Small factories that assemble appliances, toys and electronics still drive most of their small screws by hand. They need a desktop automatic screwdriving machine that one seated worker can tend. The worker must be able to load one product while another is being fastened. Most of these products have their screws in pairs, side by side, and both screws of a pair should go in together. A screw left high must be reported.

The machine stands on an ordinary bench in a dry, lightly dusty workshop, where screws get dropped. The customer's own freestanding feeders, one for each screw of the pair, blow the screws point first through 8 x 6 mm hoses. The stop control must remove drive power without relying on software.

The maker is a small machine builder that works in metal and buys in its motion parts. At this volume it can't make moulds or casting patterns, and its fitters assemble with hand tools.

| Need | Target or limit |
|---|---|
| Volume | 150 a year |
| Each product with its fixture | 200 wide x 240 deep x 90 mm high, 10 kg |
| Screws | M3 x 6 to M3 x 16, 0.1 to 1.2 N m |
| Spacing of a pair | 60 to 100 mm |
| Height of screw seats above the fixture's mounting face | 20 to 90 mm |
| Speed between screws | 600 mm/s |
| Repeatability at the screw | 0.2 mm |
| Height of the mounting face above the bench | 250 mm at most |
| Overall size with hoses | 1,050 wide x 1,100 deep x 1,050 mm high |
| Mass | 100 kg at most |
| Blow of a hand on the controls | 200 N, no lasting bend |
| Supplies | 220 V, 500 W; air at 4 to 6 bar, 8 mm hose |

# The design

## What the work asks for

A loaded table is the heaviest thing to be moved quickly: 10 kg of work and about 3.3 kg of table, saddle and guide blocks. Each screwdriver presses with up to 31 N, so a table carries 98 N of work, 62 N of thrust and a little driver weight, or about 170 N in all.

The screws arrive by hose. The bit must therefore withdraw above the point where the screw enters, then push the screw out below. That is a motion of its own, besides placing the head.

## Loading while driving

| Choice | Taken | Rejected, and why |
|---|---|---|
| Moving the work | Two tables, each fore and aft; the head goes sideways on a fixed bridge | Moving bridge: well over 20 kg against 13.3 kg, so 100 N gives less than 5 m/s² instead of 7.5, and it sweeps over the worker's hands. One table: driving stops during loading |
| Long axes | Toothed belt, 72 mm a turn | Ball screw of 10 mm lead: 3,600 rpm at 600 mm/s, where a stepper has little torque left; the belt needs 500 rpm |
| Pushing the bits | One air cylinder, with a sprung float for each driver | Rigid bar: the first screw to seat would hold up the second |
| Base | Welded tube frame in a sheet shell | Steel plate of 790 x 850 x 20 mm: 105 kg by itself |

The tables are 240 x 265 mm, with centres 280 mm apart. With the head's 500 mm of travel, at least one bit reaches every point across either table. Fully forward, a table's rear edge lies about 12 mm ahead of the screwdrivers, so it is loaded clear of them. The posts stand 720 mm apart: 500 of travel, 160 of carriage, and 30 at each end for overrun, buffer and end block.

## Belts, rails and bridge

All three belt axes use the same 2 N m closed-loop stepper and 24-tooth pulley. At a pitch radius of 11.46 mm this gives 2 / 0.01146 = 175 N peak, and 100 N at the rated 1.15 N m. A loaded table reaches 600 mm/s in 0.6 / 7.5 = 0.08 s. The head unit, about 10 kg, does better. The encoder's 4,000 counts a turn make steps of 0.018 mm.

Without brakes these axes would coast after a stop, at worst into buffers that take 2.4 J. Each motor therefore has a power-off brake of 1.2 N m like Z's, which makes it 132 mm long instead of 94, and X's housing is 182 mm deep to hold it. The brake pulls with 1.2 / 0.01146 = 105 N. Once it grips, it stops a loaded table from 600 mm/s in 0.6² x 13.3 / (2 x 105) = 0.023 m.

A bearing beyond the pulley holds the end of the long motor shaft. On the Y axes it leaves the motor's own front bearing about a third of the belt's pull.

Each table runs on one 20 mm rail with two blocks, beside its belt, under a cover 106 mm wide. The saddle passes under the cover's hems and rises on both sides. A pair 60 mm apart at a fixture's edge acts 88 mm from the rail, and the work's weight 18 mm: 62 x 0.088 + 98 x 0.018 = 7.2 N m of roll.

Sideways, 170 N acts on two posts with 240 mm free below the beam. A 15 x 35 mm rib makes each 16 mm post four times as stiff. The sway is F h³ / (24 E I) = 0.01 mm, against 0.04 mm without ribs, if foot and beam hold rigidly.

## Lowering the head

Z carries about 5 kg and must hold it with the power off. A 12 x 10 ball screw with a 1.2 N m motor gives 2π x 0.6 x 0.9 / 0.01 = 340 N rated. The head's weight turns the screw back with less than 0.1 N m, against a brake of 1.2 N m. At 250 mm/s the screw turns at 1,500 rpm.

The bits lie 103 mm ahead of the ball screw. Their thrust makes 62 x 0.103 = 6.4 N m, or about 106 N on each of two blocks 60 mm apart.

## Getting a blown screw into the hole

The feed branch enters the nose at 30 degrees. The bore is 6.2 mm: an M3 head passes, and even a 6 mm screw with its head is too long to tumble. Two sprung jaws catch the screw. The bit goes from 22 mm above the nose's underside to 28 mm below it, which sets the stroke at 50 mm.

A 16 mm cylinder pushes 201 x 0.4 = 80 N at 4 bar, enough for both floats at 62 N. A 12 mm one gives 45 N and would stall. The float is 19 mm. A proximity sensor sees each driver only in the last 3 mm of its float, so a clutch that trips sooner reports a high screw. Z must stop with a seated driver just inside those 3 mm, or a screw almost 3 mm high passes. A 16 mm screw therefore needs 16 + 3 = 19 mm; a float of the screw's own length would be 3 mm short. Each driver's two springs together have 0.76 N/mm and press with 17 N at first and 17 + 19 x 0.76 = 31 N at the end.

Drivers and noses slide in slots and are clamped 50 to 110 mm apart. Bits, noses and jaws change with the screw. A 6 mm screw needs a bit about 10 mm shorter, or it leaves the jaws long before its point meets the hole. Withdrawn, that bit's tip stands level with the top of its guide, so its re-entry has to be tested.

## Pieces for 150 machines a year

| Family | Material | Process | What it asks of the shape |
|---|---|---|---|
| Frame | mild steel S235 | sawn, drilled, welded | pads faced and reamed after welding |
| Shell, deck, most covers | steel DC01, 1.5 and 2 mm | laser, bend, powder coat | joints where a box is too deep to fold |
| Floor | galvanised steel | laser | flat |
| Beam, X cover, Z body | aluminium 6063 | extruded, sawn, machined | one section from end to end |
| Y beds, post ribs | aluminium 6063 | flat bar, machined | stock widths |
| Tables, saddles, posts, head parts | aluminium 6061 | milled | few set-ups, corners to suit cutters |
| Idler shafts, spacers | stainless steel 303 | turned | made from bar |
| Nose bodies; jaws | 16MnCr5; tool steel O1 | milled, hardened, ground | grinding stock on the fits |
| Controller board | FR4 | etched in four layers, then fitted with components | six fixing holes |

Motors, drives, rails, ball screw, belts, cylinder, valve, screwdrivers, supplies and touchscreen are bought.

## Power, air and a hard-wired stop

Four drives, four supplies, relay and controller sit on the floor plate. The stop button opens a contactor that cuts the 48 V and the screwdrivers' supplies. It also sets the four brakes and vents the cylinder, without firmware. Held open, the brakes take 4 x 8 = 32 W of the 24 V supply's 77 W. Screen, relay, valve, fan and buzzer take 15 W, which leaves 30 W for controller, sensors and feeders.

The head's cables climb inside the left post's cover and follow a drag chain; the X motor's leads climb the right post. The feed hoses hang in free loops of 100 mm radius to the rear cover.

## Building it and getting back in

1. Weld the frame and shell, face the pads, ream and coat.
2. Fit the controls, then dowel on the beds with motors, belts and rails.
3. Erect the posts and raise the loaded floor from below.
4. Fit the beam, carriage, Z unit and chain.
5. Close the rear, wire the base from above, then lay the deck and fit the tables.
6. Fit the head, centre each nose on its bit, and test earth, air and stop.

The deck panels slide out to the rear with tables and covers in place, the middle one once the feed hoses are unplugged.

## Check against the brief

| Target | Verdict |
|---|---|
| Loading during driving; pairs | loading missed: two tables allow it, but not safely without the guard named below; pairs met, set from 50 to 110 mm |
| Fixture 200 x 240 x 90 mm | met; jaws stand 122 mm above the table, and a waiting screw hangs at most 13 mm lower |
| 10 kg | guide load worked out above; roll of the single rail to be tested |
| M3 x 6 to 16, 0.1 to 1.2 N m | torque within the bought drivers' range, but the springs press a seated driver with only about 19 N: whether the bit stays in the recess at 1.2 N m is to be tested, and stiffer springs would need a larger cylinder; feeding to be tested at both lengths |
| High screw reported | provided, with 19 mm of float for the longest screws; to be tested |
| Seats at 20 to 90 mm | met for open seats; 5 to 105 mm, and from about 15 mm with the short bit. Work beside a seat may stand at most about 16 mm above it, or 6 mm with the short bit, before it meets the opening jaws. Whether any seats lie deeper must be asked of the buyer; they would need a nose slim enough to enter |
| 600 mm/s | met by motor and belt |
| 0.2 mm | to be tested |
| Mounting face at 250 mm | met; 222 mm |
| Overall size | met without the guard; 930 wide, about 955 deep, and 905 high, up to 955 as the cords rise |
| 100 kg | not shown; estimated at 82 to 97 kg without guard and rod lock, which may leave only 3 kg for both. If they weigh more, frame or shell must be made lighter; to be weighed with them |
| 200 N on the controls | bar behind the console 98 MPa if it takes all; panel to be tested |
| 500 W | not shown; axes and logic 427 W at the supplies' outputs, which fits only if these are over 85% efficient. Spindles add 160 W, so the controller must keep the axes still meanwhile; losses and holding current to be worked out, then tested |
| Air | inlet for the 8 mm hose provided; 80 N at 4 bar against 62 N leaves little for friction; to be tested |
| Stop without software | provided in hardware, to be tested; missed for the screwdrivers, which sink once the air is vented |
| 150 a year | met; no moulds or casting patterns, though the three profiles need extrusion dies |

Weak spots: a stop near the end of travel can still send X or Y into its buffers, and how soon the brakes grip has to be tested. The vented cylinder lets the screwdrivers sink, bits first; before release it needs a rod lock that grips when the air goes, and room for it has to be found. Covers, wipers and bearing seals keep dust and dropped screws from the guides, but not liquid. The fan draws unfiltered air through the floor's slots, which need a filter before release. No guard surrounds the tables. Before release the machine must have its own, which stops whatever a hand can reach and lets the other table work on; its room and weight have to be worked out. The model has neither the rod lock nor the guard yet.

design.py (build123d, millimetres) builds the pieces and their assembly, and ends with product, the parts list, where each made piece names the folder of its shop programs. Its other words: bodies: what moves as one, the first standing still; joins: how the copies of a body hold; joints: a tree, each at 0 in the pose drawn; stops: copies that meet at the end of a range; loops: pins that close a linkage; couples: gears, screws, belts and cables; springs: their two ends; cables: drawn only; order: each copy with the way it comes from, and how far; show: about six seconds of the product at work; carries: the load of its use; yearly: how many are made in a year; spec: the ratings, loads, sizes and flows of such a product; drives: what moves each axis; tools: tool points with their payload. Part 1 of 4:

FILE: design.py
"""Desktop automatic screwdriving machine: fixed bridge, two tables, two electric screwdrivers on one head."""

import math
from collections import defaultdict

from build123d import *


# Metric coarse threads: pitch, tap drill, clearance hole, counterbore
PITCH = {3: 0.5, 4: 0.7, 5: 0.8, 6: 1, 8: 1.25}
CORE = {3: 2.5, 4: 3.3, 5: 4.2, 6: 5, 8: 6.8}
CLEAR = {3: 3.4, 4: 4.5, 5: 5.5, 6: 6.6, 8: 9}
CBORE = {3: 6.2, 4: 7.6, 5: 9.5}
CLINCH = {3: 4.2, 4: 5.4}  # holes for self-clinching nuts and standoffs
LEAD_IN = 0.3
DOWEL_D, DOWEL_L, DOWEL_TIGHT, DOWEL_SLIP = 4, 12, 3.98, 4.02  # ISO 2338, pressed into one piece and a slip fit in the other
DOWEL_DEEP = DOWEL_L / 2 + 1
DOWEL_SLOT, DOWEL_FREE = (6, 4.1), 4.3  # slot or wider hole for the second dowel of a pair, which only clocks the piece
RIGHT, LEFT, BACK, FRONT, UP, DOWN = (1, 0, 0), (-1, 0, 0), (0, 1, 0), (0, -1, 0), (0, 0, 1), (0, 0, -1)
CUT = Mode.SUBTRACT


def both(half, about=0):
    return (about - half, about + half)


def grid(xs, ys, zs):
    """All points that these coordinates give; each is a number or several."""
    xs, ys, zs = (v if isinstance(v, (tuple, list)) else (v,) for v in (xs, ys, zs))
    return [(x, y, z) for x in xs for y in ys for z in zs]


def row(count, pitch, about=0):
    return [about + pitch * (k - (count - 1) / 2) for k in range(count)]


# Base
WIDTH, DEPTH, CORNER = 790, 850, 35
HALF = WIDTH / 2
FOOT_H, LIP_Z, DECK_Z, SLOPE = 20, 82, 170, 30
SLOPE_RUN = (DECK_Z - LIP_Z) / math.tan(math.radians(SLOPE))
SHELL_T, COVER_T, CORNER_GAP = 2, 1.5, 0.2
DECK_HALF, DECK_FRONT, SEAM = 346, 164, 1
DECK_MID = (DECK_FRONT + DEPTH) / 2
BED_Z = DECK_Z - SHELL_T
FLOOR_Z = FOOT_H + COVER_T
REAR_Y = DEPTH - COVER_T
REAR_SCREW_X, REAR_SCREW_Z, BED_END_SCREW_Z = 381, (40, 145), -7

# Welded frame
TUBE, TUBE_WALL, TUBE_R, TUBE_Y = 30, 2, 4, (200, 420, 628, 750)
ANGLE, ANGLE_WALL, ANGLE_X, ANGLE_Y = 50, 4, 341, (175, 805)
BAR_W, FLOOR_BAR_W, BAR_T, BAR_Y, BAR_SCREW_X = 40, 25, 6, (56, 200, 480, 750), (-370, 0, 370)
LEG_X, LEG_Y, FOOT_BAR_T, CONSOLE_BAR_Y = 315, (200, 750), 8, 159
PAD_L, PAD_W, PAD_SCREW_X = 104, 20, 38
BED_W, BED_T = 110, 12
TUBE_TOP = BED_Z - BED_T - BAR_T
LEG_H = TUBE_TOP - TUBE - FLOOR_Z - FOOT_BAR_T
EARTH_X, BED_EARTH = 250, (38, 700)

# Console; the second figure runs up the slope
PANEL_AT, PANEL_W, PANEL_H, PANEL_SCREW = (-256, 85), 210, 104, (99, 46)
BUTTON_X, BUTTON_Y = row(7, 29), 11
BUTTON_D = (12, 16, 19, 19, 19, 19, 16)
SCREEN_AT, SCREEN_H = (231, 85), 150
SCREEN_W, SCREEN_CUT, GLASS, SCREEN_FOIL = 200, (192, 138), (156, 94), (184, 104)  # as wide as the standard 7-inch panel and its opening
ROCKER_AT, ROCKER_CUT = (364, 82), (22, 28)

# Belt drive of X, Y1 and Y2: x across, y along the belt toward the motor, z up from the bed
TEETH, BELT_PITCH, BELT_W, BELT_T, BELT_Z = 24, 3, 15, 1.2, 14.5
PULLEY_D, PULLEY_RIM, PULLEY_W, PULLEY_HUB = 22.2, 28, 18, 7
MOTOR_W, MOTOR_HOLES, MOTOR_PILOT, MOTOR_FLANGE = 57, 47.14, 38.1, 5  # NEMA 23 face
MOTOR_L, Z_MOTOR_L, SHAFT_D, SHAFT_FLAT = 132, 114, 8, 3.5  # with their brakes, which take 38
SHAFT_L, LONG_SHAFT_L, MOUNT_T = 21, 36, 6  # the belt motors are ordered with the long shaft, which ends in an outer bearing
CASE_W, CASE_Y, CASE_H, CASE_ROOM, CASE_PILOT, CASE_SCREW, CASE_SUNK = 41, (-12, 30), 32, (31, 25), (38.16, 3), (14, 24), 12.5
MOTOR_SCREW, MOTOR_SEAT = both(MOTOR_HOLES / 2), 38.2
RIDE = 28
FORK_W, FORK_H, FORK_BACK, FORK_SCREW, FORK_GAP, FORK_MOUTH = 24, 27, 37, (7, -29), 19.8, (-17, 9)
LUG_Y, LUG_T, LUG_H = -45, 8, 19
BEARING_688, BEARING_708, CLIP_T = (8, 16, 5), (8, 22, 7), 0.7
ANCHOR_X, ANCHOR_Y, ANCHOR_T, ANCHOR_L, ANCHOR_SCREW_Y = PULLEY_D / 2 + BELT_T, 57, 8, 43, 6  # its screws lie beside the Z unit, where a key reaches them
GRIP_T, GRIP_H, GRIP_TEETH, GRIP_SCREW = 6, 26, 14, (16.5, 9.5)
FLAG_X, FLAG_Y, FLAG_HOLE = -2.5, 22, (-8.5, (-27, -17))  # a flag trips its switch 10 before the end of travel; from there the axis creeps
SWITCH_HOLE, SWITCH_LEAD_Y = (3.5, 7.5), -9
BUFFER_D, BUFFER_H, BUFFER_STUD, OVERRUN = 10, 15, 6, 3  # struck end on, a buffer takes the 2.4 J of a loaded table in 6 mm
BUFFER_Z = {"X": 35, "Y": 31, "Z": 20}
STOP, STOP_SCREW, STOP_SUNK = (26, 20, 36), (7.5, 6), 8.5

# Profile rails: rail width, height, hole pitch, screw, seat of the screw; block width, height, underside, length, holes, screw, thread depth
EG20 = dict(w=20, h=15.5, pitch=60, m=5, seat=7, block=(42, 28, 6, 69), holes=(32, 32), block_m=5, deep=7)
EG15 = dict(w=15, h=12.5, pitch=60, m=4, seat=7.2, block=(34, 24, 4.5, 57), holes=(26, 26), block_m=4, deep=6)
MGN15 = dict(w=15, h=10, pitch=40, m=3, seat=5.5, block=(32, 16, 4, 58.8), holes=(25, 25), block_m=3, deep=4)
MGN12 = dict(w=12, h=8, pitch=25, m=3, seat=3.5, block=(27, 13, 3, 45.4), holes=(20, 20), block_m=3, deep=3.5)
MGN9 = dict(w=9, h=6.5, pitch=20, m=3, seat=3, block=(20, 10, 2, 40), holes=(15, 16), block_m=3, deep=3)

# Y units
Y_UNIT_X, Y_ENDS, Y_TRAVEL, TABLE_Y = 140, (164, 848), (266, 666), 426
Y_COVER_W, Y_COVER_TOP, Y_COVER_HEM, Y_COVER_SCREW_Z = 106, 39, 22, 29
Y_END_T, Y_END_FOOT, Y_END_SCREW_X = 12, 66, 24
Y_END_Y = (Y_ENDS[0] + Y_END_T / 2, Y_ENDS[1] - Y_END_T / 2)
Y_RAIL_X, Y_RAIL_L, Y_RAIL_MID, Y_BLOCK_Y = -18, 570, sum(Y_TRAVEL) / 2, 35.5
Y_BELT_X, Y_IDLER_Y, Y_MOTOR_Y, Y_BUFFER_X = 19, 232, 805, -12
DECK_GAP, DECK_GUARD, DECK_SCREW = 82, 21, (50.5, row(3, 257, DECK_MID))
SADDLE_L, SADDLE_W, SADDLE_ROOF, SADDLE_TOP, CHEEK = 144, 138, 36.5, 42, 12
SADDLE_LOW, GUTTER, SADDLE_ROOM = 12, Y_COVER_HEM - 1.5, DECK_GAP + 2 * SHELL_T + 3
TABLE_W, TABLE_L, TABLE_T, NOTCH = 240, 265, 12, (28, 84)
TABLE_SCREW, TABLE_DOWEL_X, FIXTURE_M5, FIXTURE_M4 = (63, 50), 45, (91, 103), (106, 120)
BED_DOWELS, RAIL_DOWELS = grid(0, LEG_Y, 0), grid(Y_RAIL_X - (EG20["w"] + DOWEL_D) / 2, both(240, Y_RAIL_MID), 0)

# Bridge
POST_X, POST_W, POST_Y, POST_D, POST_H, POST_R, POST_TIE = 360, 35, 578, 100, 398, 10, ((45, 75), 110)
POST_T, POST_BOLT_Y, POST_COVER_SCREW = 16, row(4, 26, 50.5), (40, 200, 345)
POST_DOWEL_Y, RIB, RIB_Y, RIB_SCREW_Z, RIB_SUNK = both(26, 50.5), (15, 35, 240), 21.5, row(4, 62, 130), 8
DUCT_X, DUCT_Y, DUCT_SLOT, RISER_X = 382.5, 648, (11, 50), 386  # the leads' 9 x 12 plugs pass it
X_Z, X_FLOOR_Y, X_TRAVEL, HEAD_X = 485, 631, 250, -27
BEAM_TOP, BEAM_LOW, BEAM_D, BEAM_LIP = 63, 75, 45.5, 26
BEAM_WEB, BEAM_FLANGE, BEAM_WALL, BEAM_PAD, PORT_THREAD = 6, 4.5, 3, 4, 16
BEAM_PORT = ((8 - BEAM_TOP, BEAM_LOW - 8), (-9, 8 - BEAM_D))
X_RAIL_X, X_RAIL_L, X_BLOCK_Y, X_IDLER, X_MOTOR = 40, 650, 30, -298, 444
BEAM_DOWEL = (both(X_RAIL_X), (BEAM_PAD - BEAM_WEB) / 2)
X_COVER_L, X_COVER_H, X_COVER_FACE, X_COVER_T, X_COVER_SCREW, GROOVE_PITCH = 2 * POST_X - 1, 130, 45, 2.5, 24, 8
X_END_T, X_END_SCREW, COVER_SLOT, COVER_SLOT_Z = 12, (27, 18), (140, 8), 42.25
CARRIAGE_L, CARRIAGE_T, EAR_X, EAR_TOP, EAR_SCREW_Y = 160, 10, 72.5, 47, 28
MOUNT, MOUNT_W, MOUNT_SCREW, LEAD_HOLE, BUSH_D = (100, 40), 64, (24, (-9, -26)), -18, 10
HOUSING_L, HOUSING_Y, HOUSING_Z = 140, (586, 768), (415, 557)
HOUSING_D, HOUSING_H = HOUSING_Y[1] - HOUSING_Y[0], HOUSING_Z[1] - HOUSING_Z[0]
WINDOW_Y, WINDOW_Z, PLATE_SCREW = (605, 668), (428, 520), [(599, 440), (599, 540), (655, 540)]
DUCT_SPACER = (8, CLEAR[4], POST_W - POST_T - COVER_T)
HOUSING_SCREW = (11, 45)

# Drag chain, 18 x 38 inside
LINK, LINK_H, LINK_W, LINK_ROOM, LINK_BAR, LINK_SWING, LINK_SCREW_Y = 32, 23, 50, 38, 2.5, 45, 10
CHAIN_START = (-320, X_Z + BEAM_TOP + COVER_T + LINK_H / 2)
CHAIN_HEADINGS = [0] * 16 + [32, 56, 70, 80, 92, 106, 124, 146, 161, 169, 174, 178, 180, 180]
CHAIN_LYING = 12
CHAIN_PINS = [CHAIN_START]
for heading in CHAIN_HEADINGS:
    CHAIN_PINS.append((CHAIN_PINS[-1][0] + LINK * math.cos(math.radians(heading)), CHAIN_PINS[-1][1] + LINK * math.sin(math.radians(heading))))
CHAIN_END = CHAIN_PINS[-1]
TRAY_FRONT, TRAY_H, TRAY_SCREW = 608, 21, ((-340, 0, 340), 615)
TRAY_HOLES = grid(*TRAY_SCREW, 0) + grid(CHAIN_START[0] + LINK / 2, both(LINK_SCREW_Y, DUCT_Y), 0)
BEAM_TOP_HOLES, TRAY_THREAD = [(-BEAM_TOP, x, X_FLOOR_Y - y) for x, y, _ in TRAY_HOLES], 6

# Z unit: x to the right, y up from its foot, z forward from the floor of its body
Z_FOOT, Z_W, Z_BODY_L, Z_FLOOR_T, Z_LIP, Z_WALL, Z_TRAVEL = 357, 86, 391, 8, 14, 3, 100
Z_FLOOR_Y = X_FLOOR_Y - EAR_TOP - Z_FLOOR_T
Z_COVER_W, Z_COVER_L, Z_COVER_FACE, Z_COVER_HEM, Z_COVER_SCREW = 74, 520, 72, 25.5, (9, (6, 510))
HOOD_H, HOOD_SCREW_Z, HOOD_PORT = 132, (3, 16), (0, 62)
HOOD_BACK = -Z_FLOOR_T - COVER_T
Z_RAIL_L, Z_RAIL_MID, Z_AXIS = 240, 133, 40
Z_PLATE_T, Z_BLOCK_SCREW_X, Z_TOP_SCREW_X = 12, 28, (-28, 0, 28)
SLIDE_Y, SLIDE_L, SLIDE_W, SLIDE_BASE, SLIDE_TOP, Z_BLOCK_Y = 178, 120, 101, (16, 24), 74, 30
SLIDE_SCREW = (SLIDE_W / 2 - CHEEK / 2, row(3, 45))
NUT_D, NUT_SEAT, NUT_FLANGE, NUT_SCREW, NUT_HOUSING, NUT_HOUSING_SCREW = 24, 24.1, 10, (14, 8), (54, 30, 33), (22, 8)
BEARING_Y, BEARING_BLOCK_H, CAP_T, CAP_SCREW = 329, 18, 4, (15, 11)
BEARING_TOP = BEARING_Y + 2 * BEARING_708[2]
COUPLING_Y, COUPLING_SCREW = 379, 9
Z_FLAG, Z_BUFFER_X = (30, SLIDE_L / 2 + 12), -21
SHELF_Y, SHELF_SCREW_X = CHAIN_END[1] - LINK_H / 2 - Z_FOOT, 14

# Head: x to the right, y up from its lower edge, z forward from the face of the head plate
HEAD_Z, HEAD_W, HEAD_H, HEAD_T = 356, 162, 239, 8
HEAD_Y = Z_FLOOR_Y - SLIDE_TOP - HEAD_T
SLOT_W, SLOT_L, TONGUE, STRIP, STRIP_SCREW_X = 8, 154, 3, (46, 13, 4), 18
TONGUE_W, TONGUE_L, RECESS = SLOT_W - 0.1, 44, STRIP[2] + 1  # the bits can be set from 50 to 110 apart
NOSE_BAR_H, NOSE_BAR_T, NOSE_SLOT_Y, NOSE_BAR_SCREW = 30, 12, 13.5, (row(4, 46), 25.5)
CROSS_Y, CROSS_H, CROSS_T, STEM_W, STEM_H, SIGHT_Y = 121, 28, 10, 48, 100, 78
STROKE, STROKE_BLOCK_Y, STROKE_RAIL_L, ROD_THREAD = 50, 26, 100, 14
ROD_END = -22 - 16 - STROKE  # ISO 6432, 16 bore: WF and AM
ROD_NOTCH = 28  # room for the spanner on the rod's nut
CROSS_BACK = MGN12["block"][1]
ROD_Z = CROSS_BACK + CROSS_T / 2
BRACKET_W, BRACKET_T, BRACKET_H, BRACKET_TOP, SHELF_T, BRACKET_SCREW = 34, 6, 67, 289, 8, (11, 230)
BRACKET_FRONT, ROD_SEAT = ROD_Z + 13, BRACKET_TOP + ROD_END + ROD_THREAD - 2 - CROSS_Y
CYLINDER_L, CYLINDER_D, CYLINDER_CAP, CYLINDER_PORT = 151, 19, 25, (19, 141)
VALVE, VALVE_AT, VALVE_SCREW = (20, 92, 24), (69, 190), (6, 14)
SENSOR_BOX, SENSOR_BOX_AT, SENSOR_BOX_SCREW = (22, 96, 14), (-69, 187), grid(0, both(42), 0)

# Drivers: on the spindle's axis, from the middle of the clamp; y to the back, z up
DRIVER_X, NECK_D, DRIVER_TOP, DRIVER_LOW, TORQUE_NUT_LOW, CORD_TOP = 44, 30, 173, -41, -79, 332
CLAMP_W, CLAMP_H, CLAMP_BACK, CLAMP_FRONT, CLAMP_SLIT, CLAMP_SCREW = 45, 30, 22, 20, 1, (18.5, 9)
FLOAT, FLOAT_W, FLOAT_T, FLOAT_LUG, EAR_T, GUIDE = 19, 48, 6, 8, 8, (15, 27)  # the float takes the whole thread of the longest screw, and the 3 in which the sensor sees a seated driver
FLOAT_RAIL_L, FLOAT_RAIL_Z, FLOAT_LOW, FLOAT_RIB_X = 70, 10, -28, 20.5
FLOAT_FACE = CLAMP_BACK + MGN9["block"][1]
SEAT_SENSOR, SEAT_SENSOR_X, SEAT_SENSOR_SCREW = (8, 20), -16, 4
FLOAT_SPRING = dict(wire=0.7, outer=7.5, active_coils=20, free_length=60, fitted_length=38)  # the pair presses with 17 to 31 N
FLOAT_STOP, FLOAT_SEAT = CLAMP_H / 2 + FLOAT, CLAMP_H / 2 + FLOAT_SPRING["fitted_length"]
DRIVER_Y = HEAD_Y - CROSS_BACK - CROSS_T - FLOAT_T - FLOAT_FACE
DRIVER_Z = HEAD_Z + CROSS_Y
BIT_L, BIT_NECK, BIT_TIP = 90, (2.9, 30), -153  # 20 past the jaws and 32 below the head plate

# Noses for blown screws M3 x 6 to M3 x 16: on the spindle's axis, from the underside of the nose body
# Bits, nose bodies, jaws and feed hoses are the tooling of one size of screw, and are changed with it
NOSE_Z, NOSE_H, NOSE_W, NOSE_BORE, NOSE_BORE_H, NOSE_GUIDE, NOSE_FRONT, SPOUT_L = 352, 32, 27, 6.2, 20, 4.2, 8, 15
NOSE_ARM, NOSE_FLANGE, NOSE_SCREW_X, NOSE_WINDOW = 6, 5, 10.2, (13, (-6.5, 26))
NOSE_BACK = HEAD_Y - NOSE_BAR_T - DRIVER_Y
NOSE_SLOT_Z = HEAD_Z + NOSE_SLOT_Y - NOSE_Z
NOSE_FOOT, NOSE_TOP = NOSE_SLOT_Z - 7.5, NOSE_H + NOSE_ARM
BRANCH, BRANCH_Z, BRANCH_L, BRANCH_DEEP, FEED_D, FEED_L, FEED_SEAT, GLUE_GAP = 30, 13, 19, 18.5, 8, 43, 6, 0.1
UNION_D, UNION_L, UNION_GRIP, HOSE_R, HOSE_CLIP_Y, STRAP_T = 14, 36, 17, 100, 233, 0.8
JAW_W, JAW_ROOM, JAW_SLOT_H, JAW_PIN, JAW_HEEL, JAW_SPRING_Z, JAW_OPEN = 10, 5.5, 23.5, (9.5, 6), (6.5, 11), 16, 12.3
JAW_L, JAW_GAP, THROAT, RAMP, PIN_SEAT = 8, 0.15, 3.2, (2.3, 5), 2.98
JAW_SPRING = dict(wire=0.35, outer=3, active_coils=7.5, free_length=9, fitted_length=6.5)

# Electrics on the floor plate
MOTOR_SUPPLY, SMALL_SUPPLY, DRIVE = (215, 115, 30), (99, 97, 30), (118, 75, 34)
MOTOR_SUPPLY_AT, LOGIC_SUPPLY_AT, DRIVER_SUPPLY_AT = (220, 380), (-262, 340), [(-225, 556), (-100, 556)]
MOTOR_SUPPLY_SCREW, SMALL_SUPPLY_SCREW, DRIVE_SCREW = grid(both(114), 0, 0), grid(both(56), 0, 0), grid(both(56), 0, 0)
DRIVE_AT = {"Z": (-225, 665), "Y1": (-75, 665), "Y2": (75, 665), "X": (225, 665)}
RELAY_AT, TERMINALS_AT, RELAY_SCREW, TERMINALS_SCREW = (60, 556), (210, 556), grid(0, both(33), 0), grid(both(55), 0, 0)
FLOOR_UNITS = [("Motor supply", MOTOR_SUPPLY_AT, MOTOR_SUPPLY_SCREW), ("Logic supply", LOGIC_SUPPLY_AT, SMALL_SUPPLY_SCREW), *(("Screwdriver supply", at, SMALL_SUPPLY_SCREW) for at in DRIVER_SUPPLY_AT),
               *(("Stepper drive", at, DRIVE_SCREW) for at in DRIVE_AT.values()), ("Stop relay", RELAY_AT, RELAY_SCREW), ("Terminal block", TERMINALS_AT, TERMINALS_SCREW)]
FLOOR_NUTS, FLOOR_EARTH = [(at[0] + x, at[1] + y, 0) for _, at, holes in FLOOR_UNITS for x, y, _ in holes], (290, 520, 0)
BOARD_AT, BOARD, BOARD_Z = (0, 340), (160, 110, 1.6), FOOT_H + 8  # under the middle deck panel
BOARD_SCREW = grid((-75, 0, 75), both(50), 0)
SOCKETS = {"drive Z": (-58, 42), "drive Y1": (-38, 42), "drive Y2": (-18, 42), "drive X": (18, 42), "driver 1": (38, 42), "driver 2": (56, 42),
           "Y1 home": (-62, -42), "Y1 limit": (-48, -42), "Y2 home": (-34, -42), "Y2 limit": (-20, -42), "X home": (-62, -29), "X limit": (-48, -29),
           "panel": (20, -42), "screen": (44, -42), "serial": (60, -42), "head": (-62, 24), "feed": (65, 26),
           "brake": (70, 15), "relay": (70, 4), "stop": (70, -7), "fan": (70, -18), "supply": (70, -29)}

# Rear cover: x to the right, z up
INLET_AT, FAN_AT, SERIAL_AT, GROMMET_AT, REGULATOR_AT, FEEDER_AT = (270, 90), (30, 92), (-55, 90), (-225, 105), (-290, 105), (-185, 90)
COVER_EARTH_AT, HOSE_END_AT = (215, 82), {1: (-74, 142), 2: (-36, 142)}
INLET_SCREW, FAN_SCREW, SERIAL_SCREW, REGULATOR_SCREW, REGULATOR_HANG, GROMMET_HOLE = 20, 35.75, 12.5, 27, 26, 22
SERIAL_SHELL, SERIAL_CUT = (19.3, 10.7), (19.8, 11.4)  # rear shell of an IEC 60807-3 DE-9 socket and its opening


# Features

PLANES = {"X": Plane.YZ, "Y": Plane.XZ, "Z": Plane.XY}
AXES = {"X": Vector(RIGHT), "Y": Vector(BACK), "Z": Vector(UP)}


def span(size):
    """From and to; a single number is a width about 0."""
    return tuple(sorted(size)) if isinstance(size, tuple) else both(size / 2)


def outline(corners):
    """A sketch through the corners; a third figure rounds that corner."""
    with BuildSketch(mode=Mode.PRIVATE) as sketch:
        Polygon(*[c[:2] for c in corners], align=None)
        for u, v, radius in (c for c in corners if len(c) == 3 and c[2]):
            fillet(sketch.vertices().sort_by_distance((u, v, 0))[0], radius)
    return sketch.sketch


def symmetric(half):
    """The corners of the right half, and their mirror images."""
    return half + [(-c[0], *c[1:]) for c in reversed(half)]


def oblong(us, vs, radius=0):
    (u0, u1), (v0, v1) = span(us), span(vs)
    return [(u0, v0, radius), (u1, v0, radius), (u1, v1, radius), (u0, v1, radius)]


def prism(axis, along, section, mode=Mode.ADD):
    """Extrudes corners or a sketch along an axis: (y, z) along X, (x, z) along Y, (x, y) along Z."""
    start, end = span(along)
    sketch = outline(section) if isinstance(section, list) else section
    extrude(Pos(AXES[axis] * start) * (PLANES[axis] * sketch), end - start, dir=AXES[axis], mode=mode)


def block(xs, ys, zs, mode=Mode.ADD):
    prism("Z", zs, oblong(xs, ys), mode)


def slots(axis, along, centres, length, width, angle=0, mode=CUT):
    with BuildSketch(mode=Mode.PRIVATE) as sketch:
        with Locations(*[c[:2] for c in centres]):
            SlotOverall(length, width, rotation=angle)
    prism(axis, along, sketch.sketch, mode)


def pins(points, way, d, length, mode=Mode.ADD):
    with Locations(*[Plane(p, z_dir=way) for p in points]):
        Cylinder(d / 2, length, align=(Align.CENTER, Align.CENTER, Align.MIN), mode=mode)


def disc(d, z0, z1, mode=Mode.ADD):
    pins([(0, 0, z0)], UP, d, z1 - z0, mode)


def drilled(points, way, d, depth):
    pins(points, way, d, depth, CUT)


def seat(point, way, d, depth):
    """A fitting bore with its lead-in."""
    drilled([point], way, d, depth)
    with Locations(Plane(point, z_dir=way)):
        Cone(d / 2 + LEAD_IN, d / 2, LEAD_IN, align=(Align.CENTER, Align.CENTER, Align.MIN), mode=CUT)


def tapped(points, way, m, depth):
    """Blind threads, with the tap drill three pitches deeper."""
    drilled(points, way, m, depth)
    drilled(points, way, CORE[m], depth + 3 * PITCH[m])


def cleared(points, way, m, depth, sunk=0):
    """Clearance holes, counterbored if sunk."""
    drilled(points, way, CLEAR[m], depth)
    if sunk:
        drilled(points, way, CBORE[m], sunk)


def dowelled(points, way, d):
    """Blind reamed holes for half of a dowel."""
    for at in points:
        seat(at, way, d, DOWEL_DEEP)


def turned(profile, mode=Mode.ADD):
    """Revolves corners (radius, z) about Z."""
    revolve(Plane.XZ * outline(profile), Axis.Z, mode=mode)


def hexagon(flats, z0, z1, mode=Mode.ADD):
    with BuildSketch(mode=Mode.PRIVATE) as sketch:
        RegularPolygon(flats / 2, 6, major_radius=False)
    prism("Z", (z0, z1), sketch.sketch, mode)


def folded(axis, along, t, path):
    """Bent sheet that lies to the left of the path; a corner's third figure is its inside radius, else one thickness."""
    points = [Vector(*p[:2]) for p in path]
    ways = [(b - a).normalized() for a, b in zip(points, points[1:])]
    near, far = [], []
    for corner, point, before, after in zip(path, points, ways[:1] + ways, ways + ways[-1:]):
        mitre = Vector(UP).cross(before + after) * (t / (1 + before.dot(after)))
        turn, inside = before.cross(after).Z, corner[2] if len(corner) == 3 else t
        radii = (0, 0) if abs(turn) < 1e-6 else (inside + t, inside) if turn > 0 else (inside, inside + t)
        near.append((point.X, point.Y, radii[0]))
        far.append((point.X + mitre.X, point.Y + mitre.Y, radii[1]))
    prism(axis, along, near + far[::-1])


def shifted(points, x=0, y=0, z=0):
    return [(p[0] + x, p[1] + y, p[2] + z) for p in points]


# Hole patterns that two pieces share

def rail_holes(rail, length, x=0, y=0, z=0):
    return grid(x, row(int((length - 10) // rail["pitch"]) + 1, rail["pitch"], y), z)


def block_holes(rail, centres):
    return [p for x, y, z in centres for p in grid(both(rail["holes"][0] / 2, x), both(rail["holes"][1] / 2, y), z)]


def panel_holes(z=0):
    return grid(both(PANEL_SCREW[0]), both(PANEL_SCREW[1]), z)


def rear_cover_holes(y):
    return grid(both(REAR_SCREW_X), y, REAR_SCREW_Z) + grid(both(Y_UNIT_X), y, BED_Z + BED_END_SCREW_Z)


def motor_holes(x=0, y=0, z=0):
    return shifted(grid(MOTOR_SCREW, MOTOR_SCREW, z), x, y)


def switch_holes(x, y, z=0):
    return grid(both(SWITCH_HOLE[0], x), y + SWITCH_HOLE[1], z)


def flag_holes(x, y, z):
    return shifted(grid(*FLAG_HOLE, z), x, y)


def buffer_places(travel, length):
    """Where the buffers' feet stand, beyond both ends of travel."""
    reach = length / 2 + OVERRUN + BUFFER_H
    return (travel[0] - reach, travel[1] + reach)


def stop_holes(x=0, y=0, z=0):
    return grid(both(STOP_SCREW[0], x), y + STOP_SCREW[1], z)


def case_holes(x=0, y=0, z=0):
    return grid(both(CASE_SCREW[0], x), y + CASE_SCREW[1], z)


def post_bolts(hand, z):
    """Under a post and its rib."""
    return grid(hand * (POST_X + POST_T / 2), POST_BOLT_Y, z) + [(hand * (POST_X + POST_T + RIB[0] / 2), RIB_Y, z)]


def post_dowels(hand, z):
    return grid(hand * (POST_X + POST_T / 2), POST_DOWEL_Y, z)


def clip_axis(d):
    """Where a P-clip holds its hose, from its screw."""
    return (d / 2 + 5, 0, d / 2 + STRAP_T)


def belt_bed_holes(x, idler, travel, depth):
    """Threads for the tensioner and the switches, and ways for the switches' leads."""
    drilled(grid(both(FORK_SCREW[0], x), (idler + FORK_SCREW[1], idler + LUG_Y), 0), DOWN, 4, depth)
    for end in travel:
        drilled(switch_holes(x + FLAG_X, end + FLAG_Y), DOWN, 3, depth)
        drilled([(x + FLAG_X, end + FLAG_Y + SWITCH_LEAD_Y, 0)], DOWN, 6.6, depth)


def belt_rider_holes(x, top):
    """Holes for the belt anchor and the flag in a saddle or carriage."""
    cleared(grid(x + ANCHOR_X + ANCHOR_T / 2, both(ANCHOR_SCREW_Y, ANCHOR_Y), top), DOWN, 4, top - RIDE, top - RIDE - 4)
    drilled(flag_holes(x + FLAG_X, FLAG_Y, top), DOWN, 3, top - RIDE)


ON_SLOPE = Pos(0, 0, LIP_Z) * Rot(SLOPE, 0, 0)
BRANCH_AXIS = Pos(0, 0, BRANCH_Z) * Rot(-BRANCH, 0, 0)
Y_BUFFER_Y = buffer_places(Y_TRAVEL, SADDLE_L)


# Base

def make_floor_bar():
    with BuildPart() as bar:
        block(WIDTH - 2 * SHELL_T, FLOOR_BAR_W, (0, BAR_T))
        drilled(grid(BAR_SCREW_X, 0, 0), UP, 4, BAR_T)
    return bar.part


def make_foot_bar():
    with BuildPart() as bar:
        block(WIDTH - 2 * SHELL_T, BAR_W, (0, FOOT_BAR_T))
        drilled(grid(BAR_SCREW_X + both(EARTH_X), 0, 0), UP, 4, FOOT_BAR_T)
        drilled(grid(both(LEG_X), 0, 0), UP, 8, FOOT_BAR_T)
    return bar.part


def make_console_bar():
    """Stands on edge under the console's rear ledge, and takes a blow on the stop button."""
    with BuildPart() as bar:
        block(WIDTH - 2 * SHELL_T, BAR_T, (-PAD_W, 0))
    return bar.part


def make_leg():
    with BuildPart() as leg:
        prism("Z", (0, LEG_H), oblong(TUBE, TUBE, TUBE_R))
        prism("Z", (0, LEG_H), oblong(TUBE - 2 * TUBE_WALL, TUBE - 2 * TUBE_WALL, TUBE_R - TUBE_WALL), CUT)
    return leg.part


def make_cross_tube():
    with BuildPart() as tube:
        prism("X", 2 * ANGLE_X, oblong(TUBE, TUBE, TUBE_R))
        prism("X", 2 * ANGLE_X, oblong(TUBE - 2 * TUBE_WALL, TUBE - 2 * TUBE_WALL, TUBE_R - TUBE_WALL), CUT)
        drilled([(0, 0, -TUBE / 2)], UP, 4.5, TUBE_WALL)  # vent for welding
    return tube.part


def make_side_angle(hand):
    with BuildPart() as angle:
        section = [(0, 0), (ANGLE, 0), (ANGLE, -ANGLE_WALL), (ANGLE_WALL, -ANGLE_WALL), (ANGLE_WALL, -ANGLE), (0, -ANGLE)]
        prism("Y", tuple(y - POST_Y for y in ANGLE_Y), [(hand * x, z) for x, z in section])
        cleared(shifted(post_bolts(hand, 0), -hand * ANGLE_X), DOWN, 8, ANGLE_WALL)
        drilled(shifted(post_dowels(hand, 0), -hand * ANGLE_X), DOWN, DOWEL_TIGHT, ANGLE_WALL)
        slots("Z", (-ANGLE_WALL, 0), [(hand * (DUCT_X - ANGLE_X), DUCT_Y - POST_Y)], DUCT_SLOT[1], DUCT_SLOT[0], 90)
    return angle.part


def make_left_angle():
    return make_side_angle(-1)


def make_right_angle():
    return make_side_angle(1)


def make_bed_pad():
    """All pads are faced and reamed in one set-up after welding, with the dowel holes for the posts."""
    with BuildPart() as pad:
        block(PAD_L, PAD_W, (0, BAR_T))
        drilled(grid(both(PAD_SCREW_X), 0, 0), UP, 5, BAR_T)
        disc(DOWEL_TIGHT, 0, BAR_T, CUT)
    return pad.part


def under_slope(y):
    return LIP_Z + y * math.tan(math.radians(SLOPE)) - SHELL_T / math.cos(math.radians(SLOPE))


def make_skirt():
    """Front lip and both sides in one strip, rolled at the front corners, with flanges beside the deck and at the rear."""
    bend, inside, knee = DECK_Z - 2 * SHELL_T, CORNER - SHELL_T, SLOPE_RUN + SHELL_T * math.tan(math.radians(SLOPE / 2))
    with BuildPart() as skirt:
        folded("Z", (FOOT_H, bend - SHELL_T), SHELL_T, [(0, 0), (HALF, 0, inside), (HALF, REAR_Y), (REAR_SCREW_X - 9, REAR_Y)])
        folded("Y", (DECK_FRONT, REAR_Y - 5), SHELL_T, [(HALF, bend - 10), (HALF, DECK_Z), (DECK_HALF + SEAM, DECK_Z)])
        block((HALF - SHELL_T, HALF), (CORNER, DECK_FRONT - SHELL_T), (LIP_Z, BED_Z))
        prism("X", (HALF - 5, HALF + 5), [(CORNER, under_slope(CORNER)), (knee, BED_Z, SHELL_T), (knee + 5, BED_Z), (knee + 5, DECK_Z), (CORNER, DECK_Z)], CUT)
        # The cut edge stays square to the sheet as it climbs round the corner.
        rim = [Pos(HALF - CORNER, CORNER, under_slope(CORNER * (1 - math.cos(math.radians(a))))) * Rot(0, 0, a - 90) * (Plane.XZ * outline(oblong(both(4, CORNER), (0, 100)))) for a in range(0, 91, 10)]
        loft(rim, mode=CUT)
        block((0, HALF - CORNER), (0, SHELL_T), (under_slope(0), DECK_Z), CUT)
        cleared(shifted(post_bolts(1, DECK_Z), y=POST_Y), DOWN, 8, SHELL_T)
        cleared(shifted(post_dowels(1, DECK_Z), y=POST_Y), DOWN, 6, SHELL_T)
        slots("Z", (BED_Z, DECK_Z), [(DUCT_X, DUCT_Y)], DUCT_SLOT[1], DUCT_SLOT[0], 90)
        drilled(grid(REAR_SCREW_X, REAR_Y, REAR_SCREW_Z), FRONT, CLINCH[4], SHELL_T)
        mirror(about=Plane.YZ)
    return skirt.part


def make_console():
    """The sloping top of the base, lying in its own plane."""
    cos, sin = math.cos(math.radians(SLOPE)), math.sin(math.radians(SLOPE))
    length, ledge, front = SLOPE_RUN / cos, DECK_FRONT - SEAM / 2 - SLOPE_RUN, -SHELL_T * sin / cos
    with BuildPart() as console:
        folded("X", WIDTH, SHELL_T, [(length + ledge * cos, -ledge * sin), (length, 0), (front + CORNER / cos, 0)])
        with BuildSketch():
            with Locations(*grid(both(HALF - CORNER), front + CORNER / cos, 0)):
                Ellipse(CORNER, CORNER / cos)
            with Locations((0, front + CORNER / cos)):
                Rectangle(WIDTH - 2 * CORNER, 2 * CORNER / cos)
                Rectangle(WIDTH + 2, 2 * CORNER, align=(Align.CENTER, Align.MIN), mode=CUT)
        extrude(amount=-SHELL_T)
        through = (-SHELL_T, 0)
        prism("Z", through, oblong(both(100, PANEL_AT[0]), both(15, PANEL_AT[1] + BUTTON_Y), 5), CUT)
        prism("Z", through, oblong(both(SCREEN_CUT[0] / 2, SCREEN_AT[0]), both(SCREEN_CUT[1] / 2, SCREEN_AT[1]), 1), CUT)
        prism("Z", through, oblong(both(ROCKER_CUT[0] / 2, ROCKER_AT[0]), both(ROCKER_CUT[1] / 2, ROCKER_AT[1])), CUT)
        drilled(shifted(panel_holes(), *PANEL_AT), DOWN, CLINCH[3], SHELL_T)
    return console.part


def make_button_panel():
    with BuildPart() as panel:
        prism("Z", (0, COVER_T), oblong(PANEL_W, PANEL_H, 2))
        drilled(panel_holes(), UP, 3.8, COVER_T)
        for x, d in zip(BUTTON_X, BUTTON_D):
            drilled([(x, BUTTON_Y, 0)], UP, d + 0.3, COVER_T)
    return panel.part


def make_middle_deck():
    """The deck is three panels. Their edges stand up under the Y covers and keep fingers and dropped screws from the belts; each slides out to the rear and opens the base."""
    half = Y_UNIT_X - DECK_GAP / 2
    with BuildPart() as deck:
        folded("Y", (DECK_FRONT, DEPTH), SHELL_T, [(-half, DECK_GUARD), (-half, 0), (half, 0), (half, DECK_GUARD)])
        cleared(grid(both(Y_UNIT_X - DECK_SCREW[0]), DECK_SCREW[1], 0), UP, 5, SHELL_T)
    return deck.part


def make_side_deck():
    edge = Y_UNIT_X + DECK_GAP / 2
    with BuildPart() as deck:
        folded("Y", DEPTH - DECK_FRONT, SHELL_T, [(edge, DECK_GUARD), (edge, 0), (DECK_HALF, 0)])
        cleared(shifted(grid(Y_UNIT_X + DECK_SCREW[0], DECK_SCREW[1], 0), y=-DECK_MID), UP, 5, SHELL_T)
    return deck.part


def make_deck_filler():
    """Lies between the deck's panels, under a Y end block."""
    with BuildPart() as filler:
        prism("Z", (0, SHELL_T), oblong(DECK_GAP - SEAM, Y_END_T, 1))
        cleared(grid(both(Y_END_SCREW_X), 0, 0), UP, 4, SHELL_T)
    return filler.part


def make_floor_plate():
    edge = SHELL_T + 1
    with BuildPart() as floor:
        prism("Z", (0, COVER_T), symmetric([(HALF - edge, edge, CORNER - edge), (HALF - edge, REAR_Y - edge, 3)]))
        cleared(grid(BAR_SCREW_X, BAR_Y, 0), UP, 5, COVER_T)
        drilled(grid(both(LEG_X), LEG_Y, 0), UP, 11, COVER_T)
        drilled(FLOOR_NUTS + shifted(BOARD_SCREW, *BOARD_AT), UP, CLINCH[3], COVER_T)
        drilled([FLOOR_EARTH], UP, CLINCH[4], COVER_T)
        slots("Z", (0, COVER_T), grid(row(20, 14), 128, 0), 60, 5, 90)  # cooling air comes in here
    return floor.part


def rear_holes(at, across, high=0):
    return grid(both(across, at[0]), 0, both(high, at[1]) if high else at[1])


def valve_holes(x=0, y=0, z=0):
    return [(x + k * VALVE_SCREW[0], y + k * VALVE_SCREW[1], z) for k in (-1, 1)]


def make_rear_cover():
    through = (0, COVER_T)
    with BuildPart() as cover:
        prism("Y", through, oblong(WIDTH - 2 * SHELL_T, (FLOOR_Z + 5, BED_Z - 0.5), 2))
        folded("X", 2 * (REAR_SCREW_X - 11), COVER_T, [(-20, FLOOR_Z + 0.5), (COVER_T, FLOOR_Z + 0.5), (COVER_T, FLOOR_Z + 10)])  # stiffens it against the mains plug
        cleared(rear_cover_holes(0), BACK, 5, COVER_T)
        prism("Y", through, oblong(both(14, INLET_AT[0]), both(16, INLET_AT[1]), 2), CUT)  # IEC 60320 C14 inlet
        prism("Y", through, oblong(both(SERIAL_CUT[0] / 2, SERIAL_AT[0]), both(SERIAL_CUT[1] / 2, SERIAL_AT[1]), 2), CUT)  # DE-9 socket
        for x in row(9, 8):
            slots("Y", through, [(FAN_AT[0] + x, FAN_AT[1])], round(2 * math.sqrt(38**2 - x**2)), 5, 90)
        cleared(rear_holes(FAN_AT, FAN_SCREW, FAN_SCREW) + [(COVER_EARTH_AT[0], 0, COVER_EARTH_AT[1])], BACK, 4, COVER_T)
        clips = [(x, 0, z) for x, z in HOSE_END_AT.values()]
        cleared(rear_holes(INLET_AT, INLET_SCREW) + rear_holes(SERIAL_AT, SERIAL_SCREW) + shifted(rear_holes(REGULATOR_AT, REGULATOR_SCREW), z=REGULATOR_HANG) + clips, BACK, 3, COVER_T)
        drilled([(FEEDER_AT[0], 0, FEEDER_AT[1])], BACK, 16.3, COVER_T)  # GX16 socket
        drilled([(GROMMET_AT[0], 0, GROMMET_AT[1])], BACK, GROMMET_HOLE, COVER_T)
    return cover.part


# Belt drives

IDLER_BORE, IDLER_SEAT = 14, BEARING_688[1] - 0.01  # N7


def make_idler():
    half, outer, wide = PULLEY_W / 2, IDLER_SEAT, BEARING_688[2]
    end = [(PULLEY_D / 2, half - 1), (PULLEY_RIM / 2, half - 1), (PULLEY_RIM / 2, half), (outer / 2 + LEAD_IN, half), (outer / 2, half - LEAD_IN), (outer / 2, half - wide), (IDLER_BORE / 2, half - wide)]
    with BuildPart() as idler:
        turned(end + [(r, -z) for r, z in reversed(end)])
    return idler.part


IDLER_SHAFT_D, IDLER_SHAFT_Z, CLIP_GROOVE = 7.98, (-14, 12.5), (6, CLIP_T + 0.05)  # grooves for DIN 6799 6


def make_idler_shaft():
    with BuildPart() as shaft:
        disc(IDLER_SHAFT_D, *IDLER_SHAFT_Z)
        chamfer(shaft.edges().filter_by(GeomType.CIRCLE), LEAD_IN)
        for side in (-1, 1):
            turned(oblong((CLIP_GROOVE[0] / 2, 5), (side * PULLEY_W / 2, side * (PULLEY_W / 2 + CLIP_GROOVE[1]))), CUT)
    return shaft.part


SPACER_D, SPACER_BORE, SPACER_L = 10.4, 8.2, PULLEY_W - 2 * BEARING_688[2]


def make_idler_spacer():
    """Stands between the inner rings."""
    with BuildPart() as spacer:
        disc(SPACER_D, 0, SPACER_L)
        chamfer(spacer.edges().filter_by(GeomType.CIRCLE), LEAD_IN)
        disc(SPACER_BORE, 0, SPACER_L, CUT)
    return spacer.part


def make_idler_fork():
    with BuildPart() as fork:
        prism("Z", (0, FORK_H), symmetric([(FORK_W / 2, -FORK_BACK), (FORK_W / 2, FORK_MOUTH[1], 4)]))
        prism("X", FORK_W, oblong(FORK_MOUTH, both(FORK_GAP / 2, BELT_Z)), CUT)
        seat((0, 0, FORK_H), DOWN, SHAFT_D, FORK_H)
        slots("Z", (0, FORK_H), grid(both(FORK_SCREW[0]), FORK_SCREW[1], 0), 9, CLEAR[4], 90)
        block(FORK_W, (-FORK_BACK, FORK_SCREW[1] + 6), (LUG_H, FORK_H), CUT)
        tapped([(0, -FORK_BACK, BELT_Z)], BACK, 4, 12)
    return fork.part


def make_tension_lug():
    with BuildPart() as lug:
        block(FORK_W, LUG_T, (0, LUG_H))
        cleared(grid(both(FORK_SCREW[0]), 0, 0), UP, 4, LUG_H)
        cleared([(0, -LUG_T / 2, BELT_Z)], BACK, 4, LUG_T)
    return lug.part


def grip_holes(x):
    return grid(x, both(GRIP_SCREW[0]), both(GRIP_SCREW[1], BELT_Z))


def make_belt_anchor():
    with BuildPart() as anchor:
        block((0, ANCHOR_T), ANCHOR_L, (1, RIDE))
        cleared(grip_holes(ANCHOR_T), LEFT, 3, ANCHOR_T, 5)
        tapped(grid(ANCHOR_T / 2, both(ANCHOR_SCREW_Y), RIDE), DOWN, 4, 8)
    return anchor.part


def make_belt_clamp():
    """Its round-bottomed grooves take seven teeth of each end of the 3M belt."""
    with BuildPart() as clamp:
        block((-GRIP_T, 0), ANCHOR_L, both(GRIP_H / 2, BELT_Z))
        slots("Z", both(GRIP_H / 2, BELT_Z), grid(0, row(GRIP_TEETH, BELT_PITCH), 0), 2 * BELT_T, 2)
        drilled(grip_holes(0), LEFT, 3, GRIP_T)
    return clamp.part


def make_pulley_housing():
    """Carries the bearing at the end of a belt motor's shaft; its pilot shares the motor's bore."""
    (room, roof), (pilot, deep) = CASE_ROOM, CASE_PILOT
    with BuildPart() as housing:
        turned([(0, -deep), (pilot / 2 - LEAD_IN, -deep), (pilot / 2, LEAD_IN - deep), (pilot / 2, 0), (0, 0)])
        block(pilot, (-pilot, -7), (-deep, 0), CUT)
        prism("Z", (0, CASE_H), oblong(CASE_W, CASE_Y, 3))
        slots("Z", (-deep, roof), [(0, -room / 2)], 2 * room, room, 90)
        seat((0, 0, roof), UP, IDLER_SEAT, BEARING_688[2])
        disc(IDLER_BORE, roof, CASE_H, CUT)
        cleared(case_holes(z=CASE_H), DOWN, 4, CASE_H, CASE_SUNK)
    return housing.part


def make_stop_block():
    """Holds a buffer in line with the travel, at the height of a saddle or of the Z slide."""
    wide, long, high = STOP
    with BuildPart() as stop:
        block(wide, (0, long), (0, high))
        cleared(stop_holes(z=high), DOWN, 4, high, STOP_SUNK)
        tapped(grid(0, 0, (BUFFER_Z["Y"], BUFFER_Z["Z"])), BACK, 4, BUFFER_STUD + 1.5)
    return stop.part


def make_flag():
    half = COVER_T / 2
    with BuildPart() as flag:
        folded("Y", 20, COVER_T, [(half, -19.5), (half, 0), (-13, 0)])
        block((-13, -4), (-32, 0), (-COVER_T, 0))
        cleared(flag_holes(0, 0, 0), DOWN, 3, COVER_T)
    return flag.part


# Y units

def make_y_bed():
    with BuildPart() as bed:
        block(BED_W, (Y_ENDS[0], REAR_Y), (-BED_T, 0))
        for d, depth in ((6, BED_T), (CBORE[5], 5.2)):  # wide enough for the scatter of the welded pads
            drilled(grid(both(PAD_SCREW_X), TUBE_Y, 0), DOWN, d, depth)
        tapped([(0, REAR_Y, BED_END_SCREW_Z)], FRONT, 4, 8)
        drilled(rail_holes(EG20, Y_RAIL_L, Y_RAIL_X, Y_RAIL_MID), DOWN, 5, BED_T)
        drilled(RAIL_DOWELS, DOWN, DOWEL_TIGHT, BED_T)  # the rail is pushed against these two
        drilled(BED_DOWELS[:1], DOWN, DOWEL_SLIP, BED_T)
        slots("Z", (-BED_T, 0), BED_DOWELS[1:], *DOWEL_SLOT, 90)
        drilled(stop_holes(Y_BUFFER_X, Y_BUFFER_Y[1]) + case_holes(Y_BELT_X, Y_MOTOR_Y) + [(*BED_EARTH, 0)], DOWN, 4, BED_T)
        drilled(grid(both(DECK_SCREW[0]), DECK_SCREW[1], 0) + grid(both(Y_END_SCREW_X), Y_END_Y, 0) + motor_holes(Y_BELT_X, Y_MOTOR_Y), DOWN, 4, BED_T)
        prism("Z", (-BED_T, -MOUNT_T), oblong(both(MOTOR_W / 2 + 0.7, Y_BELT_X), both(MOTOR_W / 2 + 0.7, Y_MOTOR_Y), 4.5), CUT)
        seat((Y_BELT_X, Y_MOTOR_Y, 0), DOWN, MOTOR_SEAT, MOUNT_T)
        belt_bed_holes(Y_BELT_X, Y_IDLER_Y, Y_TRAVEL, BED_T)
    return bed.part


def make_saddle():
    """Passes under the hems of the Y cover and rises on both sides of it."""
    half, low, gutter, room, wall = SADDLE_W / 2, SADDLE_LOW, GUTTER, SADDLE_ROOM / 2, Y_COVER_W / 2 - COVER_T - 1.5
    with BuildPart() as saddle:
        prism("Y", SADDLE_L, symmetric([(room, RIDE), (room, low), (half, low), (half, SADDLE_TOP), (half - CHEEK, SADDLE_TOP), (half - CHEEK, gutter), (wall, gutter), (wall, SADDLE_ROOF)]))
        cleared(block_holes(EG20, grid(Y_RAIL_X, both(Y_BLOCK_Y), SADDLE_ROOF)), DOWN, 5, SADDLE_ROOF - RIDE, 4.8)
        tapped(grid(both(TABLE_SCREW[0]), both(TABLE_SCREW[1]), SADDLE_TOP), DOWN, 5, 12)
        dowelled(grid(both(TABLE_SCREW[0]), 0, SADDLE_TOP), DOWN, DOWEL_TIGHT)
        belt_rider_holes(Y_BELT_X, SADDLE_ROOF)
    return saddle.part


def make_y_end_block():
    half, top = Y_COVER_W / 2 - COVER_T - 0.3, Y_COVER_TOP - COVER_T
    with BuildPart() as end:
        prism("Y", Y_END_T, symmetric([(Y_END_FOOT / 2, SHELL_T), (Y_END_FOOT / 2, Y_COVER_HEM, 3.5), (half, Y_COVER_HEM), (half, top, 2)]))
        cleared(grid(both(Y_END_SCREW_X), 0, top), DOWN, 4, top, 10)
        tapped([(half, 0, Y_COVER_SCREW_Z)], LEFT, 3, 6)
        tapped([(-half, 0, Y_COVER_SCREW_Z)], RIGHT, 3, 6)
        tapped([(Y_BUFFER_X, Y_END_T / 2, BUFFER_Z["Y"])], FRONT, 4, BUFFER_STUD + 1.5)
    return end.part


def make_y_cover():
    half = Y_COVER_W / 2
    with BuildPart() as cover:
        folded("Y", Y_ENDS, COVER_T, symmetric([(half, Y_COVER_HEM), (half, Y_COVER_TOP)]))
        drilled(grid(-half, Y_END_Y, Y_COVER_SCREW_Z), RIGHT, 3.8, Y_COVER_W)
    return cover.part


def make_table():
    half = TABLE_W / 2
    with BuildPart() as table:
        prism("Z", (0, TABLE_T), symmetric([(half, -TABLE_L / 2, 2), (half, -NOTCH[1] / 2, 1), (half - NOTCH[0], -NOTCH[1] / 2, 5.5), (half - NOTCH[0], NOTCH[1] / 2, 5.5), (half, NOTCH[1] / 2, 1), (half, TABLE_L / 2, 2)]))
        cleared(grid(both(TABLE_SCREW[0]), both(TABLE_SCREW[1]), TABLE_T), DOWN, 5, TABLE_T, 6)
        dowelled(grid(both(TABLE_SCREW[0]), 0, 0), UP, DOWEL_SLIP)
        drilled(grid(both(FIXTURE_M5[0]), both(FIXTURE_M5[1]), 0), UP, 5, TABLE_T)
        drilled(grid(both(FIXTURE_M4[0]), both(FIXTURE_M4[1]), 0), UP, 4, TABLE_T)
        for x in both(TABLE_DOWEL_X):
            seat((x, 0, TABLE_T), DOWN, 6, TABLE_T)  # for the fixture's ISO 2338 dowels
    return table.part


# Bridge

def on_post(x, z):
    """Where a point of the beam's section lies on the inner face of a post."""
    return (0, X_FLOOR_Y - z - POST_Y, X_Z - x - DECK_Z)


def post_holes(xs, zs):
    return [on_post(x, z) for x, _, z in grid(xs, 0, zs)]

def make_post():
    front, rear, top = COVER_T + 1, POST_D - COVER_T, POST_H - COVER_T - 1
    _, y, z = on_post(0, BELT_Z)
    with BuildPart() as post:
        prism("X", (0, POST_T), [(front, 0), (rear, 0), (rear, top), (front, top, POST_R)])
        prism("X", (0, POST_T), oblong(both(11, y), both(17, z), 4.5), CUT)  # for the belt, or the key of its tensioner
        cleared(post_holes(*BEAM_PORT), RIGHT, 6, POST_T)
        cleared(post_holes(both(X_END_SCREW[0]), X_END_SCREW[1]), RIGHT, 4, POST_T)
        drilled(post_holes(both(MOUNT_SCREW[0]), MOUNT_SCREW[1]), RIGHT, 5, POST_T)
        drilled(post_holes(0, LEAD_HOLE), RIGHT, BUSH_D + 2, POST_T)
        drilled([(0, y - POST_Y, z - DECK_Z) for y, z in PLATE_SCREW], RIGHT, 4, POST_T)
        slots("X", (0, POST_T), [on_post(0, COVER_SLOT_Z)[1:]], *COVER_SLOT, 90)  # the X cover slides out through here
        tapped(grid(POST_T / 2, POST_BOLT_Y, 0), UP, 8, 17)
        for dowel_y, d in zip(POST_DOWEL_Y, (DOWEL_SLIP, DOWEL_FREE)):
            dowelled([(POST_T / 2, dowel_y, 0)], UP, d)
        locating, clocking = post_holes(*BEAM_DOWEL)
        drilled([locating], RIGHT, DOWEL_SLIP, POST_T)
        slots("X", (0, POST_T), [clocking[1:]], *DOWEL_SLOT, 90)
        drilled(grid(0, RIB_Y, RIB_SCREW_Z), RIGHT, 5, POST_T)
        cleared(grid(0, *POST_TIE), RIGHT, 3, POST_T)  # for a cable tie
        tapped(grid(POST_T / 2, rear, POST_COVER_SCREW), FRONT, 4, 8)
    return post.part


def make_post_rib():
    """Under the post's cover; it makes the post four times as stiff along the beam, and gives its foot one more bolt, beside the row of four."""
    thick, wide, high = RIB
    with BuildPart() as rib:
        block((0, thick), wide, (0, high))
        cleared(grid(thick, 0, RIB_SCREW_Z), LEFT, 5, thick, RIB_SUNK)
        tapped([(thick / 2, 0, 0)], UP, 8, 17)
    return rib.part


def make_post_cover(hand):
    """Closes the cable duct; the front flange runs on over the top, on the left only as far as the harness, so that the cover comes off past it."""
    outside, shoulder, bend = (POST_W - COVER_T, POST_W), POST_H - POST_R - COVER_T - 3, 2 * COVER_T
    with BuildPart() as cover:
        folded("Z", (0, shoulder), COVER_T, [(0, 0), (POST_W, 0), (POST_W, POST_D / 2)])
        folded("Z", (0, POST_H - COVER_T - CORNER_GAP), COVER_T, [(POST_W, POST_D / 2), (POST_W, POST_D), (0, POST_D)])
        folded("X", (0, outside[0] - CORNER_GAP), COVER_T, [(POST_D if hand > 0 else DUCT_Y - DUCT_SLOT[1] / 2 - POST_Y, POST_H), (0, POST_H, POST_R), (0, shoulder + COVER_T)])
        block((0, POST_W - bend), (0, COVER_T), (shoulder, shoulder + COVER_T))
        prism("X", outside, [(bend, shoulder), (POST_D / 2, shoulder), (POST_D / 2, POST_H - COVER_T - CORNER_GAP), (bend, POST_H - COVER_T - CORNER_GAP, POST_R - 2)])
        cleared(grid(POST_T / 2, POST_D, POST_COVER_SCREW), FRONT, 4, COVER_T)
        if hand > 0:
            prism("X", outside, oblong(tuple(y - POST_Y for y in WINDOW_Y), tuple(z - DECK_Z for z in WINDOW_Z), 2), CUT)
            cleared([(POST_W, y - POST_Y, z - DECK_Z) for y, z in PLATE_SCREW], LEFT, 5, COVER_T)
        else:
            mirror(about=Plane.YZ, mode=Mode.REPLACE)
    return cover.part


def make_left_post_cover():
    return make_post_cover(-1)


def make_right_post_cover():
    return make_post_cover(1)


def make_duct_spacer():
    """Carries the motor housing across the cable duct to the post."""
    d, bore, length = DUCT_SPACER
    with BuildPart() as spacer:
        disc(d, 0, length)
        chamfer(spacer.edges().filter_by(GeomType.CIRCLE), LEAD_IN)
        disc(bore, 0, length, CUT)
    return spacer.part


def beam_section(pad=BEAM_PAD):
    """Seen along the beam: x down, z forward from the floor between the rails."""
    top, low, port = -BEAM_TOP, BEAM_LOW, 14
    upper, lower, back = top + BEAM_FLANGE, low - BEAM_FLANGE, BEAM_WALL - BEAM_D
    pads = [c for x in (X_RAIL_X, -X_RAIL_X) for c in ((x + 10, 0), (x + 10, pad), (x - 10, pad), (x - 10, 0))]
    with BuildSketch(mode=Mode.PRIVATE) as section:
        add(outline([(top, -BEAM_D, 1), (low, -BEAM_D, 1), (low, BEAM_LIP, 1), (lower, BEAM_LIP, 1), (lower, 0, 1), *pads, (upper, 0, 1), (upper, BEAM_LIP, 1), (top, BEAM_LIP, 1)]))
        add(outline(oblong(40, (back, -BEAM_WEB), 2)), mode=CUT)
        for side, edge, wall in ((-1, top, upper), (1, low, lower)):
            web, boss = side * (20 + BEAM_WALL), edge - side * port
            add(outline([(web, back, 2), (boss, back, 2), (boss, port - BEAM_D, 5), (wall, port - BEAM_D, 2), (wall, -port - 1, 2), (boss, -port - 1, 5), (boss, -BEAM_WEB, 2), (web, -BEAM_WEB, 2)]), mode=CUT)
        with Locations(*grid(*BEAM_PORT, 0)):
            Circle(CORE[6] / 2, mode=CUT)
    return section.sketch


def make_beam():
    with BuildPart() as beam:
        prism("Y", 2 * POST_X, beam_section())
        for end, way in ((-POST_X, BACK), (POST_X, FRONT)):
            drilled(grid(BEAM_PORT[0], end, BEAM_PORT[1]), way, 6, PORT_THREAD)
            dowelled(grid(BEAM_DOWEL[0], end, BEAM_DOWEL[1]), way, DOWEL_TIGHT)
        drilled(rail_holes(EG15, X_RAIL_L, both(X_RAIL_X), 0, BEAM_PAD), DOWN, 4, BEAM_PAD + BEAM_WEB)
        belt_bed_holes(0, X_IDLER, both(X_TRAVEL), BEAM_WEB)
        tapped(BEAM_TOP_HOLES, RIGHT, 3, TRAY_THREAD)
    return beam.part


def x_cover_section():
    half, back = X_COVER_H / 2, X_COVER_FACE - X_COVER_T
    grooves = [(x, 1 if x == X_COVER_SCREW else 0.5) for x in range(7 * GROOVE_PITCH, 0, -GROOVE_PITCH)]
    face = [c for x, deep in grooves for c in ((x + 1, X_COVER_FACE), (x, X_COVER_FACE - deep), (x - 1, X_COVER_FACE))]
    return outline(symmetric([(half - X_COVER_T, back), (half - X_COVER_T, back - 3), (half, back - 3), (half, X_COVER_FACE, 1.5), *face]))


def make_x_cover():
    with BuildPart() as cover:
        prism("Y", X_COVER_L, x_cover_section())
        drilled(grid(both(X_COVER_SCREW), both(POST_X - X_END_T / 2), X_COVER_FACE), DOWN, 3.8, X_COVER_T)
    return cover.part
